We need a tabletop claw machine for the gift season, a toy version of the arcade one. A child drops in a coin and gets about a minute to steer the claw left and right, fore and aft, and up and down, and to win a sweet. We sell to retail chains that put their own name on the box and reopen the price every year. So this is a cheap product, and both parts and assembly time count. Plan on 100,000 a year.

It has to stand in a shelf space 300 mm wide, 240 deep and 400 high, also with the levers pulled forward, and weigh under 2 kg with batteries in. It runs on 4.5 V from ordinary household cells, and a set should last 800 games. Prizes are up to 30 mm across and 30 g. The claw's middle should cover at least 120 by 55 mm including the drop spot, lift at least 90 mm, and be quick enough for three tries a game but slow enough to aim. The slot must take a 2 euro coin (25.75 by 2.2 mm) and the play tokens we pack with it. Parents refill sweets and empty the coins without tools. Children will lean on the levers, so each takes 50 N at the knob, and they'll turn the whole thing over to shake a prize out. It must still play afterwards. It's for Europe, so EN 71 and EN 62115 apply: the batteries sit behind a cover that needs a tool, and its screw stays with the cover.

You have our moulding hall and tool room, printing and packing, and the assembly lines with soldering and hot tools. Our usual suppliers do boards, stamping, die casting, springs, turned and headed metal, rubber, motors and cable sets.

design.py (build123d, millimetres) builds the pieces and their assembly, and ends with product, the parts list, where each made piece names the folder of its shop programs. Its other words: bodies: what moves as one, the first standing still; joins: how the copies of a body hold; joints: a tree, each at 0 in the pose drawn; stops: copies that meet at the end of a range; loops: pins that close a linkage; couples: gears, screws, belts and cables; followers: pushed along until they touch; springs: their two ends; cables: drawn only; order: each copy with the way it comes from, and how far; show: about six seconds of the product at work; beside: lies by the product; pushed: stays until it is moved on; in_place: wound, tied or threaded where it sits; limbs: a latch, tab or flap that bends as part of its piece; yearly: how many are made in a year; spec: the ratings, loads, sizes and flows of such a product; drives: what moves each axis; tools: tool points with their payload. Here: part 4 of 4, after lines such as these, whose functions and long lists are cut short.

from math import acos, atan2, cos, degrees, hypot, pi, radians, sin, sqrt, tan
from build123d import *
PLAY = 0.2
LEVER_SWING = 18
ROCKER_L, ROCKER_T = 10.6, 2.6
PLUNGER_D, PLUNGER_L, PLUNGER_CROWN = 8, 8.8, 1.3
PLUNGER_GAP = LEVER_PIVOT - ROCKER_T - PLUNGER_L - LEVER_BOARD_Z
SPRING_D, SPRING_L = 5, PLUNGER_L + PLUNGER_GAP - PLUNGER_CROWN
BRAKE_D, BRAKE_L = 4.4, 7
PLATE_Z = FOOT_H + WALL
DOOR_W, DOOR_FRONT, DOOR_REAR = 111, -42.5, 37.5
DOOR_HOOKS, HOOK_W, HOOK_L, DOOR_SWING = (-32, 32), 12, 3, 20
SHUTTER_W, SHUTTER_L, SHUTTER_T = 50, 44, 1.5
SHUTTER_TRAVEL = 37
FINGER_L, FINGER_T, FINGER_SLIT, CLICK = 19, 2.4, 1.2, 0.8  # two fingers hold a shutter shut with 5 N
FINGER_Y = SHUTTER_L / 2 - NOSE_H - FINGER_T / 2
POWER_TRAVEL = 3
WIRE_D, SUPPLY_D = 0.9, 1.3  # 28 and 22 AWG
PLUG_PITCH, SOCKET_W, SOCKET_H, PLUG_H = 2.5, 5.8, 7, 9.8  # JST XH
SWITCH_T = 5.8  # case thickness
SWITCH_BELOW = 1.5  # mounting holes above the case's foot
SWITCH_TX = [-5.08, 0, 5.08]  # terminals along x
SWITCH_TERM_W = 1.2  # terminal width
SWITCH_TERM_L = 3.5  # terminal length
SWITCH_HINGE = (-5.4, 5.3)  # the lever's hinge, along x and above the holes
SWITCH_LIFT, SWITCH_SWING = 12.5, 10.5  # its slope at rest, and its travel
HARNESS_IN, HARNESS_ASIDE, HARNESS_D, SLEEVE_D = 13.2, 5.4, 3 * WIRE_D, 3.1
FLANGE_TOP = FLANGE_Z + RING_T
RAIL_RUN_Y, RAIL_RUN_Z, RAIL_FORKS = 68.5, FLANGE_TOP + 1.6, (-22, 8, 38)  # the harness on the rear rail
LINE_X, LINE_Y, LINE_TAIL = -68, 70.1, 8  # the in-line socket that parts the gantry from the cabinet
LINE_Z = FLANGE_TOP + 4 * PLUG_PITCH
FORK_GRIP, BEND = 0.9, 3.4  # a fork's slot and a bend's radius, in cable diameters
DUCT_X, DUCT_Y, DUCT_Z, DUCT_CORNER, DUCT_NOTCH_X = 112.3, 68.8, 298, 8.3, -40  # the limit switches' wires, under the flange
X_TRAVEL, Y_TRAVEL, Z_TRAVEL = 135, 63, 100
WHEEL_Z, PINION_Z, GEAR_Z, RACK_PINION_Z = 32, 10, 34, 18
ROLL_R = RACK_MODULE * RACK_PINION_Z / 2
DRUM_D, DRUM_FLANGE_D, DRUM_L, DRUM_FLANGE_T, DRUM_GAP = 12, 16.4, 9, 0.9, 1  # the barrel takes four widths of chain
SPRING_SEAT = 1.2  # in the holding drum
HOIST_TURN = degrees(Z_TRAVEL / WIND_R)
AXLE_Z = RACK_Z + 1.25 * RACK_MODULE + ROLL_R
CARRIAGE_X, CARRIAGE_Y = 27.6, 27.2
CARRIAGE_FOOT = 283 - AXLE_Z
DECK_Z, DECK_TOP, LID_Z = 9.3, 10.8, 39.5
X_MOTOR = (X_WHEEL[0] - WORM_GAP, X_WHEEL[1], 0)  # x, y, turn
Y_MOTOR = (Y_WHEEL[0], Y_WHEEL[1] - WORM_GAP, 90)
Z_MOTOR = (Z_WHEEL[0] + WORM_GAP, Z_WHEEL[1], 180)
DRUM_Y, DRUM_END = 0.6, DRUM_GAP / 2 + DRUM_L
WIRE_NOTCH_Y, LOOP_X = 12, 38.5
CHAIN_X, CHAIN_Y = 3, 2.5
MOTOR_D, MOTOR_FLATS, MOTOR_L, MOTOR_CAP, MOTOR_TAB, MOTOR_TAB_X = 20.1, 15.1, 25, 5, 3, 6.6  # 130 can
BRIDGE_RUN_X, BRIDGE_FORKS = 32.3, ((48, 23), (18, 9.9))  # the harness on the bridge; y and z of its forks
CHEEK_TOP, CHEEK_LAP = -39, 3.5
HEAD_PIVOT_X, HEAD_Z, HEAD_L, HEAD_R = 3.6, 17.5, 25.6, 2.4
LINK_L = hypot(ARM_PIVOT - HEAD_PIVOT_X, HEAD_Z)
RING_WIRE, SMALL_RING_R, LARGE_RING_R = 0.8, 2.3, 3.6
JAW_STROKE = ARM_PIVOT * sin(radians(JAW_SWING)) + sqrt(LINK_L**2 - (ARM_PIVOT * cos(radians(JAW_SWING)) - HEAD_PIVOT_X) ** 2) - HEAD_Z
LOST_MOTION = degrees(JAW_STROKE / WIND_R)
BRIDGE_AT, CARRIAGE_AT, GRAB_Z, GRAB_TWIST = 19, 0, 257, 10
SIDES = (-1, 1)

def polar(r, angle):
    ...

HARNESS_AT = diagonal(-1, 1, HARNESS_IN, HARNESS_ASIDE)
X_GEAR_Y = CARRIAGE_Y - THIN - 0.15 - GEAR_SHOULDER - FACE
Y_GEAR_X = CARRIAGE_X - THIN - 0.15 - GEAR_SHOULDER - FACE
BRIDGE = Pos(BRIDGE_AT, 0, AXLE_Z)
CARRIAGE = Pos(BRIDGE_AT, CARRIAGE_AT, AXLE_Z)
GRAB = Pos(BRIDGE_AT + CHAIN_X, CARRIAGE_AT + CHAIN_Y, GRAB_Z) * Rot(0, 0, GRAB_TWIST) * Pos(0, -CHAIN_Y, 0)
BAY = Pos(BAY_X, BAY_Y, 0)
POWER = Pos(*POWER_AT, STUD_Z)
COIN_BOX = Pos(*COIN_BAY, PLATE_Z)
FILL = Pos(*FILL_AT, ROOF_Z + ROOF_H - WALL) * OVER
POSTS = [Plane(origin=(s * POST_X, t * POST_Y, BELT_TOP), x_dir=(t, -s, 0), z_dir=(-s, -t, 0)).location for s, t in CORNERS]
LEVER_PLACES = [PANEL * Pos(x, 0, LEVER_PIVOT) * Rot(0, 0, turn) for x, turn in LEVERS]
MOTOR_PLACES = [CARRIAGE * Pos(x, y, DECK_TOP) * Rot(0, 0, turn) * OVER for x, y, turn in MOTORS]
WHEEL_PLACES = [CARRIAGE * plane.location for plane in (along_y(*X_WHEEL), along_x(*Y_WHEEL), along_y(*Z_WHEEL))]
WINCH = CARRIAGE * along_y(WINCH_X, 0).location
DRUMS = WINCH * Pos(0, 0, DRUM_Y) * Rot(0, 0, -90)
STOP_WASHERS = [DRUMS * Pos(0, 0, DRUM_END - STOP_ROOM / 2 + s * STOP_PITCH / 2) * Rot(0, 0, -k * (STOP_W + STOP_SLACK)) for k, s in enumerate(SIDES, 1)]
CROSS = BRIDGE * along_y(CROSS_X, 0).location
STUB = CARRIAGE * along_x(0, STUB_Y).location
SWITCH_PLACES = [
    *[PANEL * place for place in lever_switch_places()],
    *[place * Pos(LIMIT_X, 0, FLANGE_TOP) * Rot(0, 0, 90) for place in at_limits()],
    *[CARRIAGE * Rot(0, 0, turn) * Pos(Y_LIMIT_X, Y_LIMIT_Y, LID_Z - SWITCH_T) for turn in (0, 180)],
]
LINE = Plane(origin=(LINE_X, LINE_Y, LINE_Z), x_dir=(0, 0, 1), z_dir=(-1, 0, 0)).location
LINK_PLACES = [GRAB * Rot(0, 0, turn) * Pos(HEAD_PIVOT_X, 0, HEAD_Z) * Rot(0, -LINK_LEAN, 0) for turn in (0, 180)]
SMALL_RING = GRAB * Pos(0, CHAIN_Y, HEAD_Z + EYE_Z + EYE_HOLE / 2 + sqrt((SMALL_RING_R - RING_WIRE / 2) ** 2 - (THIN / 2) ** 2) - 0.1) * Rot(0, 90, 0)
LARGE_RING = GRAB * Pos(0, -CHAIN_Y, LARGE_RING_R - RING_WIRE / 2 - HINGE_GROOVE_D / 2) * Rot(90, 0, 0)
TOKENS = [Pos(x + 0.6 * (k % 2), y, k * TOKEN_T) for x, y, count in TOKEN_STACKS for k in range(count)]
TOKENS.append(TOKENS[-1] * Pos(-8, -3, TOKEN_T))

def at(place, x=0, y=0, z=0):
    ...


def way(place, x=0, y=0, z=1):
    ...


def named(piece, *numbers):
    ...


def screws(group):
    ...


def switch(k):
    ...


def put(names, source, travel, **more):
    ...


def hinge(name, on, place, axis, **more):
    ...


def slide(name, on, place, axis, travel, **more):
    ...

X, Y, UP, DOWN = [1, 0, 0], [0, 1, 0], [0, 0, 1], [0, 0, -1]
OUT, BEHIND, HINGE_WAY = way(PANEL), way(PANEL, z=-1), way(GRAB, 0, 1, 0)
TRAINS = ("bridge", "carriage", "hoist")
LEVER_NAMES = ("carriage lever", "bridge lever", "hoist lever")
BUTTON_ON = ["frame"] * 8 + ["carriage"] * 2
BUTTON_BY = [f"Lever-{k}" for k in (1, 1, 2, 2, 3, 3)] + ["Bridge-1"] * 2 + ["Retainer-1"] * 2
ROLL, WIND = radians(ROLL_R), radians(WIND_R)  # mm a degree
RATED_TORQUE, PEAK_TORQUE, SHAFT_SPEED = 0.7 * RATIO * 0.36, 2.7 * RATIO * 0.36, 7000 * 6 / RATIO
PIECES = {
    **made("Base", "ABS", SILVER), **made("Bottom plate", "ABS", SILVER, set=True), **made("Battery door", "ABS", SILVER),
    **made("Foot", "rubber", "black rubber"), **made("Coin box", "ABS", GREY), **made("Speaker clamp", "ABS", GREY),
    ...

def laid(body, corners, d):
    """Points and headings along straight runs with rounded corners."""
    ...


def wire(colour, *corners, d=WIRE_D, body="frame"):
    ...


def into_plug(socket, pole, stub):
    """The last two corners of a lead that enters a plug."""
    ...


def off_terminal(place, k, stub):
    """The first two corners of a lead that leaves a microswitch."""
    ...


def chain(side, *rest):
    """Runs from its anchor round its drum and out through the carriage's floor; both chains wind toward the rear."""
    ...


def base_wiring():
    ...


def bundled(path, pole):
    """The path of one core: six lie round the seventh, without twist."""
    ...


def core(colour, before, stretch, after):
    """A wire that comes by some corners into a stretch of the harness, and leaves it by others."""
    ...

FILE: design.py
def gantry_wiring():
    notch, tabs = LID_Z - 1.9, DECK_TOP + MOTOR_L + MOTOR_TAB - 0.7
    right, left, rear, front = SWITCH_PLACES[6:]
    common, make, rest = range(3)

    def inside(*corners):
        return [at(CARRIAGE, *corner) for corner in corners]

    def to_motor(motor, s, clear):
        x, y = motor[0] + s * MOTOR_TAB_X, motor[1]
        return inside((x, clear, 21), (x, clear, tabs), (x, y + (1 if clear > y else -1), tabs))

    def up_to(switch, k):
        tip = 0.7 - SWITCH_BELOW - SWITCH_TERM_L
        return [at(switch, SWITCH_TX[k], tip, z) for z in (-11, (SWITCH_T - SWITCH_TERM_W) / 2)]

    def ducted(switch, k, lane, rises=True):
        """From a frame switch's terminal down under the flange, along to the rear rail, and up through its notch."""
        tip, out = off_terminal(switch, k, 7.8)
        s, aside, z = out[0] / abs(out[0]), WIRE_D * (lane % 2 - 0.5), DUCT_Z + WIRE_D * (lane // 2 - 0.5)
        corners = [tip, out, (out[0], out[1], z), (s * (DUCT_X + aside), out[1], z), (s * (DUCT_X + aside), DUCT_Y - DUCT_CORNER, z), (s * (DUCT_X - DUCT_CORNER), DUCT_Y + aside, z)]
        x, y = DUCT_NOTCH_X + s * 0.7, DUCT_Y + 1 + WIRE_D * lane
        return corners + [(x + s * 9, DUCT_Y + aside, z), (x, y, z), (x, y, FLANGE_TOP + 5)] if rises else corners

    bend, (high_y, high), (low_y, low) = BEND * SLEEVE_D, *BRIDGE_FORKS
    # Each loop rolls at half its axis's speed; it is drawn with the length that reaches the far end.
    x_loop = BRIDGE_RUN_X + 2 * bend + (X_TRAVEL / 2 + BRIDGE_AT) / 2
    y_loop = WIRE_NOTCH_Y - 2 * bend - (Y_TRAVEL / 2 + CARRIAGE_AT) / 2
    riser = laid("frame", [(40, -40, 44), (40, -22, 44), (-60, 35, 75), (*HARNESS_AT, 82), (*HARNESS_AT, LINE_Z), (HARNESS_AT[0] + 9.5, RAIL_RUN_Y, LINE_Z)], HARNESS_D)
    rail = laid("frame", [(x, RAIL_RUN_Y, RAIL_RUN_Z) for x in (RAIL_FORKS[0] - 2, RAIL_FORKS[0])], HARNESS_D)
    loops = laid("frame", [(x, RAIL_RUN_Y, z) for x, z in ((RAIL_FORKS[-1], RAIL_RUN_Z), (x_loop, RAIL_RUN_Z), (x_loop, AXLE_Z + high), (x_loop - bend - 1, AXLE_Z + high))], SLEEVE_D)
    run = [(BRIDGE_RUN_X + bend + 1, RAIL_RUN_Y, high), *[(BRIDGE_RUN_X, y, z) for y, z in ((RAIL_RUN_Y, high), (high_y - 6, high), (low_y + 4.5, low), (low_y, low))]]
    loops += laid("bridge", [at(BRIDGE, *corner) for corner in run], SLEEVE_D)
    run = [(BRIDGE_RUN_X, y_loop + bend + 1, low), (BRIDGE_RUN_X, y_loop, low), (LOOP_X, y_loop, notch), (LOOP_X, WIRE_NOTCH_Y, notch), (CARRIAGE_X - 4, WIRE_NOTCH_Y, notch)]
    loops += laid("carriage", inside(*run), SLEEVE_D)
    drop = laid("carriage", inside(run[-1], (9, WIRE_NOTCH_Y, notch), (9, WIRE_NOTCH_Y, 26)), HARNESS_D)[1:]
    colours = dict(enumerate(("orange", "brown", "green", "yellow", "red", "blue", "black"), 1))
    paths = {pole: bundled(rail + loops + drop, pole) for pole in colours}
    tail = {pole: [at(LINE, PLUG_PITCH * (pole - 4), 0, -LINE_TAIL - stub) for stub in (0, 5)] for pole in colours}
    corridor, y_tab = inside((-15, -2, 18), (-15, -17, 18)), Y_MOTOR[0] - 1

    def from_tail(pole, *ducted_corners):
        *corners, (x, y, _) = ducted_corners
        return wire(colours[pole], *tail[pole][:1], (x, y, tail[pole][0][2]), *corners[::-1])

    return [
        *[core(colour, into_plug("lever harness", pole, 12)[::-1], bundled(riser, pole), into_plug("line", pole, 3)) for pole, colour in colours.items()],
        core("orange", tail[1], paths[1], corridor + up_to(front, rest)),
        core("brown", tail[2], paths[2], up_to(rear, rest)),
        wire("orange", *inside((y_tab, Y_MOTOR[1] - MOTOR_TAB_X, tabs), (8.5, Y_MOTOR[1] - MOTOR_TAB_X, tabs), (8.5, -3, tabs), (-14.3, -3, 23)), *up_to(front, common), body="carriage"),
        wire("brown", *inside((y_tab, Y_MOTOR[1] + MOTOR_TAB_X, tabs), (9, Y_MOTOR[1] + MOTOR_TAB_X, tabs), (9, -2, 23)), *up_to(rear, common), body="carriage"),
        from_tail(3, *ducted(left, rest, 0)),
        core("green", ducted(left, common, 1), paths[3], inside((8, 3, 21)) + to_motor(X_MOTOR, -1, 3)),
        from_tail(4, *ducted(right, rest, 0)),
        core("yellow", ducted(right, common, 1), paths[4], to_motor(X_MOTOR, 1, 3)),
        core("red", tail[5], paths[5], to_motor(Z_MOTOR, -1, -5)),
        core("blue", tail[6], paths[6], to_motor(Z_MOTOR, 1, -5)),
        from_tail(7, *ducted(left, make, 2)),
        wire("black", *ducted(left, make, 3, False), *ducted(right, make, 3, False)[::-1]),
        core("black", ducted(right, make, 2), paths[7], up_to(rear, make)),
        wire("black", *up_to(rear, make)[::-1], *inside((9, -2, 19)), *corridor, *up_to(front, make), body="carriage"),
        {"d": SLEEVE_D, "finish": "white plastic", "through": loops},
    ]


product = {
    "name": "Tabletop candy claw machine",
    "yearly": 100000,
    "pieces": PIECES,
    "bodies": {
        "frame": ["Base-1"],
        "bridge": ["Bridge-1", "Retainer-1", *screws("bridge")],
        "cross shaft": ["Cross shaft-1", *named("Rack pinion", 1, 2)],
        "carriage": ["Carriage tub-1", "Carriage deck-1", "Carriage lid-1", "Brake plate-1", *named("Motor", 1, 2, 3), *named("Capacitor", 1, 2, 3), *named("Microswitch", 9, 10), *named("Switch terminals", 9, 10), *screws("case"), *screws("lid")],
        "sliding gear": ["Output gear-1"],
        "stub shaft": ["Stub shaft-1", "Output gear-2", "Rack pinion-3"],
        **{f"{train} wheel": [f"Worm wheel-{k}", f"Wheel axle-{k}"] for k, train in enumerate(TRAINS, 1)},
        **{f"{train} rotor": [f"Motor shaft-{k}", f"Worm-{k}"] for k, train in enumerate(TRAINS, 1)},
        "winch": ["Winch axle-1", "Hoist gear-1", "Closing drum-1", "Brake spring-1"],  # gear and drum slip on each other at either stop
        "holding drum": ["Holding drum-1"],
        **{f"stop washer {k}": [f"Stop washer-{k}"] for k in (1, 2)},
        "grab head": ["Grab head-1", "Holding ring-1"],
        "jaw hinge": ["Hinge pin-1", "Hinge cap-1", "Closing ring-1"],
        "right link": ["Grab link-1", "Head pin-1", "Jaw pin-1"],
        "left link": ["Grab link-2", "Head pin-2", "Jaw pin-2"],
        "right jaw": ["Right jaw-1"],
        "left jaw": ["Left jaw-1"],
        **{name: [f"Lever-{k}", f"Knob-{k}"] for k, name in enumerate(LEVER_NAMES, 1)},
        **{f"plunger {k}": [f"Plunger-{k}"] for k in (1, 2, 3)},
        **{f"button {k}": [f"Switch button-{k}"] for k in range(1, 11)},
        "power": ["Power slider-1"],
        "fill cover": ["Fill cover-1"],
        "coin door": ["Coin door-1"],
    },
    "joins": [
        *[[f"Foot-{k}", "Bottom plate-1", "snap"] for k in (1, 2, 3, 4)],
        *[[f"Knob-{k}", f"Lever-{k}", "glue"] for k in (1, 2, 3)],
        *[[f"Worm-{k}", f"Motor shaft-{k}", "press"] for k in (1, 2, 3)],
        *[[f"Worm wheel-{k}", f"Wheel axle-{k}", "press"] for k in (1, 2, 3)],
        *[[f"Capacitor-{k}", f"Motor-{k}", "solder"] for k in (1, 2, 3)],
        *[[f"Switch terminals-{k}", "Lever board-1", "solder"] for k in range(1, 7)],
        *[[f"Microswitch-{k}", "Carriage lid-1", "press"] for k in (9, 10)],
        *[[f"{pin}-{k}", f"Grab link-{k}", "press"] for pin in ("Head pin", "Jaw pin") for k in (1, 2)],
        *[[f"Barrier {eye}-{k}", seat, "glue"] for eye in ("lamp", "sensor") for k, seat in ((1, "Chute liner-1"), (2, "Coin box-1"))],
        *[[f"{kind} socket-{k}", "Control board-1", "solder"] for kind, count in (("Two-pole", 1), ("Small", 1), ("Three-pole", 1), ("Four-pole", 2)) for k in range(1, count + 1)],
        *[[socket, "Lever board-1", "solder"] for socket in ("Two-pole socket-2", "Harness socket-1")],
        *[[f"{kind} plug-{k}", f"{kind} socket-{k}", "press"] for kind, count in (("Two-pole", 2), ("Small", 1), ("Three-pole", 1), ("Four-pole", 2), ("Harness", 1)) for k in range(1, count + 1)],  # friction locks
        ["Rack pinion-1", "Cross shaft-1", "press"], ["Rack pinion-2", "Cross shaft-1", "press"], ["Rack pinion-3", "Stub shaft-1", "press"],  # hexagons drive them, and the rails' walls keep them on
        ["Hoist gear-1", "Winch axle-1", "press"], ["Hinge cap-1", "Hinge pin-1", "press"],
        ["Holding ring-1", "Grab head-1", "linked"], ["Closing ring-1", "Hinge pin-1", "linked"],
        ["Guard-1", "Floor-1", "glue"], ["Cover guide-1", "Roof-1", "glue"],
        ["Line socket-1", "Top frame-1", "glue"], ["Harness plug-2", "Line socket-1", "press"],
        ["Bottom plate-1", "Door nut-1", "stake"], ["Door clip-1", "Door screw-1", "snap"],
        *[[f"Token-{k}", f"Token-{k - 1}", "rests"] for k, place in enumerate(TOKENS, 1) if place.position.Z > 0],
    ],
    "joints": [
        slide("bridge", "frame", at(BRIDGE), X, [-X_TRAVEL / 2 - BRIDGE_AT, X_TRAVEL / 2 - BRIDGE_AT]),
        slide("carriage", "bridge", at(CARRIAGE), Y, [-Y_TRAVEL / 2 - CARRIAGE_AT, Y_TRAVEL / 2 - CARRIAGE_AT]),
        {"name": "hoist", "type": "cord", "on": "carriage", "moves": "jaw hinge", "at": at(CARRIAGE, CHAIN_X, -CHAIN_Y, CARRIAGE_FOOT), "axis": DOWN, "range": [0, Z_TRAVEL]},
        {**slide("jaws", "jaw hinge", at(GRAB, 0, -CHAIN_Y, HEAD_Z), UP, [0, JAW_STROKE]), "moves": "grab head"},
        hinge("right link", "grab head", LINK_PLACES[0], HINGE_WAY), hinge("left link", "grab head", LINK_PLACES[1], HINGE_WAY),
        hinge("right jaw", "jaw hinge", GRAB, HINGE_WAY), hinge("left jaw", "jaw hinge", GRAB, HINGE_WAY),
        hinge("cross shaft", "bridge", CROSS, Y),
        hinge("sliding gear", "carriage", CROSS * Pos(0, 0, CARRIAGE_AT + X_GEAR_Y), Y),
        hinge("stub shaft", "carriage", STUB * Pos(0, 0, Y_GEAR_X), X),
        hinge("winch", "carriage", WINCH, Y, range=[0, HOIST_TURN]),  # from stop to stop; with the jaws open it runs on by the lost motion
        hinge("holding drum", "winch", DRUMS * Pos(0, 0, DRUM_END / 2), Y, range=[-LOST_MOTION, 0], after={"winch": LOST_MOTION}, holds_by=["Holding drum-1", "Brake plate-1"]),
        *[hinge(f"stop washer {k}", "carriage", place, Y, range=[0, HOIST_TURN * (3 - k) / 3]) for k, place in enumerate(STOP_WASHERS, 1)],
        *[hinge(f"{train} wheel", "carriage", place, way(place)) for train, place in zip(TRAINS, WHEEL_PLACES)],
        *[hinge(f"{train} rotor", "carriage", place, UP) for train, place in zip(TRAINS, MOTOR_PLACES)],
        *[hinge(name, "frame", place, way(place, 0, 1, 0), range=[-LEVER_SWING, LEVER_SWING], holds_by="hand") for name, place in zip(LEVER_NAMES, LEVER_PLACES)],
        *[slide(f"plunger {k}", "frame", at(place, z=-ROCKER_T), BEHIND, [0, PLUNGER_GAP]) for k, place in enumerate(LEVER_PLACES, 1)],
        *[hinge(f"button {k}", on, place * Pos(*SWITCH_HINGE, SWITCH_T / 2), way(place, z=-1), range=[0, SWITCH_SWING]) for k, (on, place) in enumerate(zip(BUTTON_ON, SWITCH_PLACES), 1)],
        slide("power", "frame", at(POWER), X, [0, POWER_TRAVEL]),
        slide("fill cover", "frame", at(FILL), X, [0, SHUTTER_TRAVEL]),
        slide("coin door", "frame", at(COIN_BOX), X, [0, SHUTTER_TRAVEL]),
    ],
    "stops": [{"joint": "winch", "at": end, "between": ["Stop washer-2", "Brake plate-1"]} for end in (0, HOIST_TURN)],
    "loops": [{"between": [f"{side} link", f"{side} jaw"], "at": at(place, z=-LINK_L), "axis": HINGE_WAY} for side, place in zip(("right", "left"), LINK_PLACES)],
    "couples": [
        {"follows": "cross shaft", "drive": "bridge", "ratio": 1 / ROLL, "between": ["Rack pinion-1", "Top frame-1"]},
        {"follows": "sliding gear", "drive": "cross shaft", "ratio": 1, "between": ["Output gear-1", "Cross shaft-1"]},
        {"follows": "bridge wheel", "drive": "sliding gear", "ratio": -GEAR_Z / PINION_Z, "between": ["Worm wheel-1", "Output gear-1"]},
        {"follows": "stub shaft", "drive": "carriage", "ratio": -1 / ROLL, "between": ["Rack pinion-3", "Bridge-1"]},
        {"follows": "carriage wheel", "drive": "stub shaft", "ratio": -GEAR_Z / PINION_Z, "between": ["Worm wheel-2", "Output gear-2"]},
        {"follows": "hoist wheel", "drive": "winch", "ratio": -GEAR_Z / PINION_Z, "between": ["Worm wheel-3", "Hoist gear-1"]},
        # The closing drum's chain holds the hinge and the holding drum's the head. The holding drum's joint is its lag behind the winch, and
        # the head's is its rise over the hinge: while the winch turns from dog to dog, the brake keeps drum and head still, and the jaws work
        {"follows": "hoist", "drive": "winch", "ratio": WIND, "drum": "Closing drum-1"},
        {"follows": "jaws", "drive": "holding drum", "ratio": -WIND, "cable": True},
        *[{"follows": f"{train} rotor", "drive": f"{train} wheel", "ratio": hand * WHEEL_Z, "between": [f"Worm-{k}", f"Worm wheel-{k}"]} for k, (train, hand) in enumerate(zip(TRAINS, (-1, 1, 1)), 1)],
    ],
    "limbs": [
        {"name": f"{name} click {k}", "of": f"{name.capitalize()}-1", "at": at(place, FINGER_L - SHUTTER_W / 2, s * FINGER_Y), "axis": way(place, z=s), "range": [0, 3.2],
         "box": [[-SHUTTER_W / 2 - 1, s * FINGER_Y - FINGER_T / 2 - 1, -0.1], [FINGER_L - SHUTTER_W / 2, s * FINGER_Y + FINGER_T / 2 + 1, SHUTTER_T + 0.1]]}
        for name, place in (("fill cover", FILL), ("coin door", COIN_BOX)) for k, s in enumerate(SIDES, 1)
    ],
    "followers": [
        *[{"joint": f"plunger {k}", "between": [f"Plunger-{k}", f"Lever-{k}"], "toward": -1} for k in (1, 2, 3)],
        *[{"joint": f"button {k}", "between": [f"Switch button-{k}", by], "toward": -1} for k, by in enumerate(BUTTON_BY, 1)],
        *[{"joint": f"{name} click {k}", "between": [f"{name} click {k}", track], "toward": -1} for name, track in (("fill cover", "Cover guide-1"), ("coin door", "Coin box-1")) for k in (1, 2)],
        {"joint": "stop washer 1", "between": ["Stop washer-1", "Holding drum-1"], "pushed": True},
        {"joint": "stop washer 2", "between": ["Stop washer-2", "Stop washer-1"], "pushed": True},
    ],
    "springs": [
        *[{"copy": f"Spring-{k}", "from": ["frame", at(place, z=-ROCKER_T - PLUNGER_CROWN - SPRING_L)], "to": [f"plunger {k}", at(place, z=-ROCKER_T - PLUNGER_CROWN)]} for k, place in enumerate(LEVER_PLACES, 1)],
        {"copy": "Brake spring-1", "from": ["winch", at(DRUMS, z=DRUM_GAP / 2 + SPRING_SEAT - BRAKE_L)], "to": ["holding drum", at(DRUMS, z=DRUM_GAP / 2 + SPRING_SEAT)]},
    ],
    "drives": [
        *[{"joint": axis, "by": [f"Motor-{k}", f"Motor shaft-{k}"], "rated": RATED_TORQUE / ROLL_R, "peak": PEAK_TORQUE / ROLL_R, "speed": SHAFT_SPEED * ROLL} for k, axis in enumerate(TRAINS[:2], 1)],
        {"joint": "winch", "by": ["Motor-3", "Motor shaft-3"], "rated": RATED_TORQUE / 1000, "peak": PEAK_TORQUE / 1000, "speed": SHAFT_SPEED},
    ],
    "tools": [{"on": "Hinge pin-1", "at": at(GRAB, z=CHEEK_TOP), "payload_kg": 0.03}],
    # Rails: 4.5 V from three D cells, through the slide switch, a reverse-polarity MOSFET and a 1.1 A resettable fuse, feeds the control board (40 mA with the tune).
    # The game rail, 4.5 V and 2.3 A with all motors stalled, is switched by the board's MOSFET for 60 s and goes by the feed pair to the lever board.
    # Motors (0.2 A, 0.75 A stalled): each is reversed by its lever's two changeover switches, through its own 0.25 A resettable fuse on the lever board
    # and two of the seven cores. The riser has a plug at each end; the gantry's harness starts at the in-line socket on the top frame.
    # Limit switches: each lies in one lead of its motor and throws it to the harness's seventh core, the return, which loops from switch to switch.
    # Light barriers of coin guide and chute: four leads each to the control board. Speaker: a pair from the board's transistor.
    # Plugs on the control board: cells three-pole XH with the middle pole empty, feed two-pole XH, speaker two-pole PH, light barriers four-pole XH.
    # Stop: letting a lever go shorts its motor; the slide switch cuts everything.
    "cables": [
        chain(1, ["grab head", at(SMALL_RING, -SMALL_RING_R), DOWN]),
        chain(-1, ["grab head", at(GRAB, 0, -CHAIN_Y, HEAD_Z), DOWN], ["jaw hinge", at(LARGE_RING, 0, LARGE_RING_R), DOWN]),
        *base_wiring(),
        *gantry_wiring(),
    ],
    "beside": named("Token", *range(1, len(TOKENS) + 1)),
    "order": [
        {"group": "grab", "steps": [
            {"put": ["Right jaw-1"]},
            put("Left jaw-1", way(GRAB, -1, 0, 0), 30),
            put("Hinge pin-1", way(GRAB, 0, -1, 0), 45),
            put("Hinge cap-1", HINGE_WAY, 8),
            {"put": ["Closing ring-1"], "in_place": "opened"},
            put("Grab link-1", way(GRAB, 1, 0, 1), 20), put("Jaw pin-1", HINGE_WAY, 45),
            put("Grab link-2", way(GRAB, -1, 0, 1), 20), put("Jaw pin-2", HINGE_WAY, 45),
            put("Grab head-1", UP, 12), put(named("Head pin", 1, 2), HINGE_WAY, 40),
            {"put": ["Holding ring-1"], "in_place": "opened"},
        ]},
        *[{"group": f"motor {k}", "steps": [{"put": [f"Motor-{k}", f"Motor shaft-{k}"]}, put(f"Worm-{k}", DOWN, 10), put(f"Capacitor-{k}", UP, 6)]} for k in (1, 2, 3)],
        *[{"group": f"wheel {k}", "steps": [{"put": [f"Worm wheel-{k}"]}, put(f"Wheel axle-{k}", way(place), 16)]} for k, place in enumerate(WHEEL_PLACES, 1)],
        {"group": "winch", "steps": [
            {"put": ["Winch axle-1"]},
            *[put(copy, [0, -1, 0], 28) for copy in ("Brake plate-1", "Stop washer-2", "Stop washer-1", "Holding drum-1", "Brake spring-1", "Closing drum-1", "Hoist gear-1", "@wheel 3")],
        ]},
        {"group": "stub", "steps": [{"put": ["Stub shaft-1"]}, put("Rack pinion-3", X, 10), put("Output gear-2", [-1, 0, 0], 12), put("@wheel 2", [-1, 0, 0], 10)]},
        {"group": "cross drive", "steps": [{"put": ["Output gear-1"]}, put("@wheel 1", [0, -1, 0], 10)]},
        {"group": "lid", "steps": [{"put": ["Carriage lid-1"]}, *[put(switch(k), DOWN, 8) for k in (9, 10)]]},
        {"group": "carriage", "steps": [
            {"put": ["Carriage tub-1"]},
            *[put(train, UP, 25) for train in ("@winch", "@stub", "@cross drive")],
            put("Carriage deck-1", UP, 25), put(screws("case"), UP, 45),
            *[put(f"@motor {k}", UP, 50) for k in (1, 2, 3)],  # each worm, pressed on to a gauge, rolls its free wheel as it goes down
            put("@lid", UP, 12), put(screws("lid"), UP, 12),
            put("Cross shaft-1", [0, -1, 0], 100), put("Rack pinion-1", [0, -1, 0], 10), put("Rack pinion-2", Y, 10),
        ]},
        {"group": "gantry", "steps": [{"put": ["Bridge-1"]}, put("@carriage", UP, 35), put("Retainer-1", UP, 45), put(screws("bridge"), UP, 12)]},
        {"group": "chute", "steps": [
            {"put": ["Chute liner-1"]}, put("Bezel-1", [0, -1, 0], 12), put(screws("bezel"), Y, 10),
            put("Barrier lamp-1", [-1, 0, 0], 8), put("Barrier sensor-1", X, 8),
        ]},
        {"group": "floor", "steps": [{"put": ["Floor-1"]}, put("Guard-1", UP, 8), put("@chute", DOWN, 12), put(screws("chute"), DOWN, 12)]},
        *[{"group": f"post {k}", "steps": [{"put": [f"Post-{k}"]}, put(f"Strip-{k}", way(post), 10), put(screws("strip")[4 * k - 4 : 4 * k], way(post), 12)]} for k, post in enumerate(POSTS, 1)],
        {"group": "lever board", "steps": [
            {"put": ["Lever board-1"]}, *[put(switch(k), OUT, 8) for k in range(1, 7)], put(["Two-pole socket-2", "Harness socket-1"], BEHIND, 8),
        ]},
        {"group": "control board", "steps": [{"put": ["Control board-1"]}, put(["Three-pole socket-1", "Small socket-1", "Two-pole socket-1"] + named("Four-pole socket", 1, 2), UP, 8)]},
        {"group": "coin box", "steps": [{"put": ["Coin box-1"]}, put("Barrier lamp-2", [-1, 0, 0], 8), put("Barrier sensor-2", X, 8)]},
        {"group": "bottom", "steps": [
            {"put": ["Bottom plate-1"]}, put("Door nut-1", UP, 8),
            put(named("End contact", 1, 2) + named("Link contact", 1, 2), UP, 35), put(screws("contact"), UP, 10),
            put("Coin door-1", UP, 10), put("@coin box", UP, 15), put(screws("coin box"), UP, 10),
            put(["Speaker-1", "Speaker cone-1", "Speaker gasket-1", "Speaker terminals-1"], UP, 10), put("Speaker clamp-1", UP, 10), put(screws("speaker"), UP, 10),
            put(["Power switch-1", "Power slider-1"], UP, 15), put(named("Switch screw", 1, 2), UP, 12),
            put("@control board", UP, 10), put(screws("board"), UP, 10), put(["Three-pole plug-1", "Small plug-1", "Two-pole plug-1"] + named("Four-pole plug", 1, 2), UP, 10),
        ]},
        {"group": "roof", "steps": [{"put": ["Roof-1"]}, put("Fill cover-1", DOWN, 60), put("Cover guide-1", DOWN, 60)]},
        {"group": "top frame", "steps": [
            {"put": ["Top frame-1"]}, *[put(switch(k), UP, 8) for k in (7, 8)], put(named("Switch cover", 1, 2), UP, 8), put(screws("limit"), UP, 12), put("Line socket-1", UP, 10),
        ]},
        {"group": "chamber", "steps": [  # the roof is screwed on while the sides are still open
            {"put": ["Head ring-1"]}, *[put(f"@post {k}", DOWN, 10) for k in (1, 2, 3, 4)], put(screws("post head"), UP, 12),
            put("@top frame", UP, 15), put(screws("frame"), UP, 12), put("Harness plug-2", [-1, 0, 0], 8),
            put("@grab", UP, 110), put("@gantry", UP, 35),  # the grab is hooked to its chains first, and both go in together
            put("@roof", UP, 60), put(screws("roof"), DOWN, 25),
            put(named("Long pane", 1, 2) + named("Short pane", 1, 2), DOWN, 185), put("Belt-1", DOWN, 10), put(screws("post foot"), DOWN, 20),
        ]},
        {"group": "door", "steps": [{"put": ["Battery door-1"]}, put("Door screw-1", DOWN, 10), put("Door clip-1", [-1, 0, 0], 6)]},
        {"put": ["Base-1"]},
        put("@floor", UP, 90), put(screws("floor"), DOWN, 12),
        put("@chamber", UP, 70), put(screws("belt"), DOWN, 12),
        put("Panel-1", OUT, 15), put(named("Lever", 1, 2, 3), BEHIND, 40), put("Lever bracket-1", BEHIND, 20), put(screws("bracket"), BEHIND, 20),
        put(named("Plunger", 1, 2, 3), BEHIND, 14), put(named("Spring", 1, 2, 3), BEHIND, 12),
        put("@lever board", BEHIND, 12), put(screws("lever board"), BEHIND, 12), put(["Two-pole plug-2", "Harness plug-1"], BEHIND, 10), put(named("Knob", 1, 2, 3), OUT, 20),
        put("@bottom", DOWN, 100), put(screws("bottom"), DOWN, 60),  # the plugs of feed and chute go in just before this
        *[put(f"Cell-{k}", DOWN, 45) for k in (1, 2, 3)],
        put("@door", [0, *polar(1, radians(-DOOR_SWING))], 10, turn={"at": at(BAY, 0, DOOR_FRONT - PLAY, PLATE_Z), "axis": X, "angle": -DOOR_SWING}),
        put(named("Foot", 1, 2, 3, 4), DOWN, 10),
        *[put(f"Token-{k}", UP, 10) for k in range(1, len(TOKENS) + 1)],
    ],
    "show": [
        {"move": {"bridge lever": LEVER_SWING, "bridge": 22}, "seconds": 0.7},
        {"move": {"bridge lever": 0, "carriage lever": LEVER_SWING, "carriage": 22}, "seconds": 0.6},
        {"move": {"carriage lever": 0, "hoist lever": -LEVER_SWING, "winch": LOST_MOTION, "holding drum": -LOST_MOTION}, "seconds": 0.4},
        {"move": {"winch": LOST_MOTION + 84 / WIND}, "seconds": 1.3},
        {"move": {"hoist lever": LEVER_SWING, "winch": 84 / WIND, "holding drum": 0}, "seconds": 0.4},
        {"move": {"winch": 5 / WIND}, "seconds": 1.3},
        {"move": {"hoist lever": 0, "bridge lever": -LEVER_SWING, "carriage lever": -LEVER_SWING, "bridge": -84, "carriage": -28}, "seconds": 1.8},
        {"move": {"bridge lever": 0, "carriage lever": 0, "hoist lever": -LEVER_SWING, "winch": LOST_MOTION + 5 / WIND, "holding drum": -LOST_MOTION}, "seconds": 0.5},
        {"move": {"hoist lever": 0}, "seconds": 0.2},
    ],
    "spec": {"size": [255, None, 349], "grams": 1370 + 3 * 140, "volts": 4.5,
             "loads": [{"joint": name, "newtons": 50} for name in LEVER_NAMES]},
}
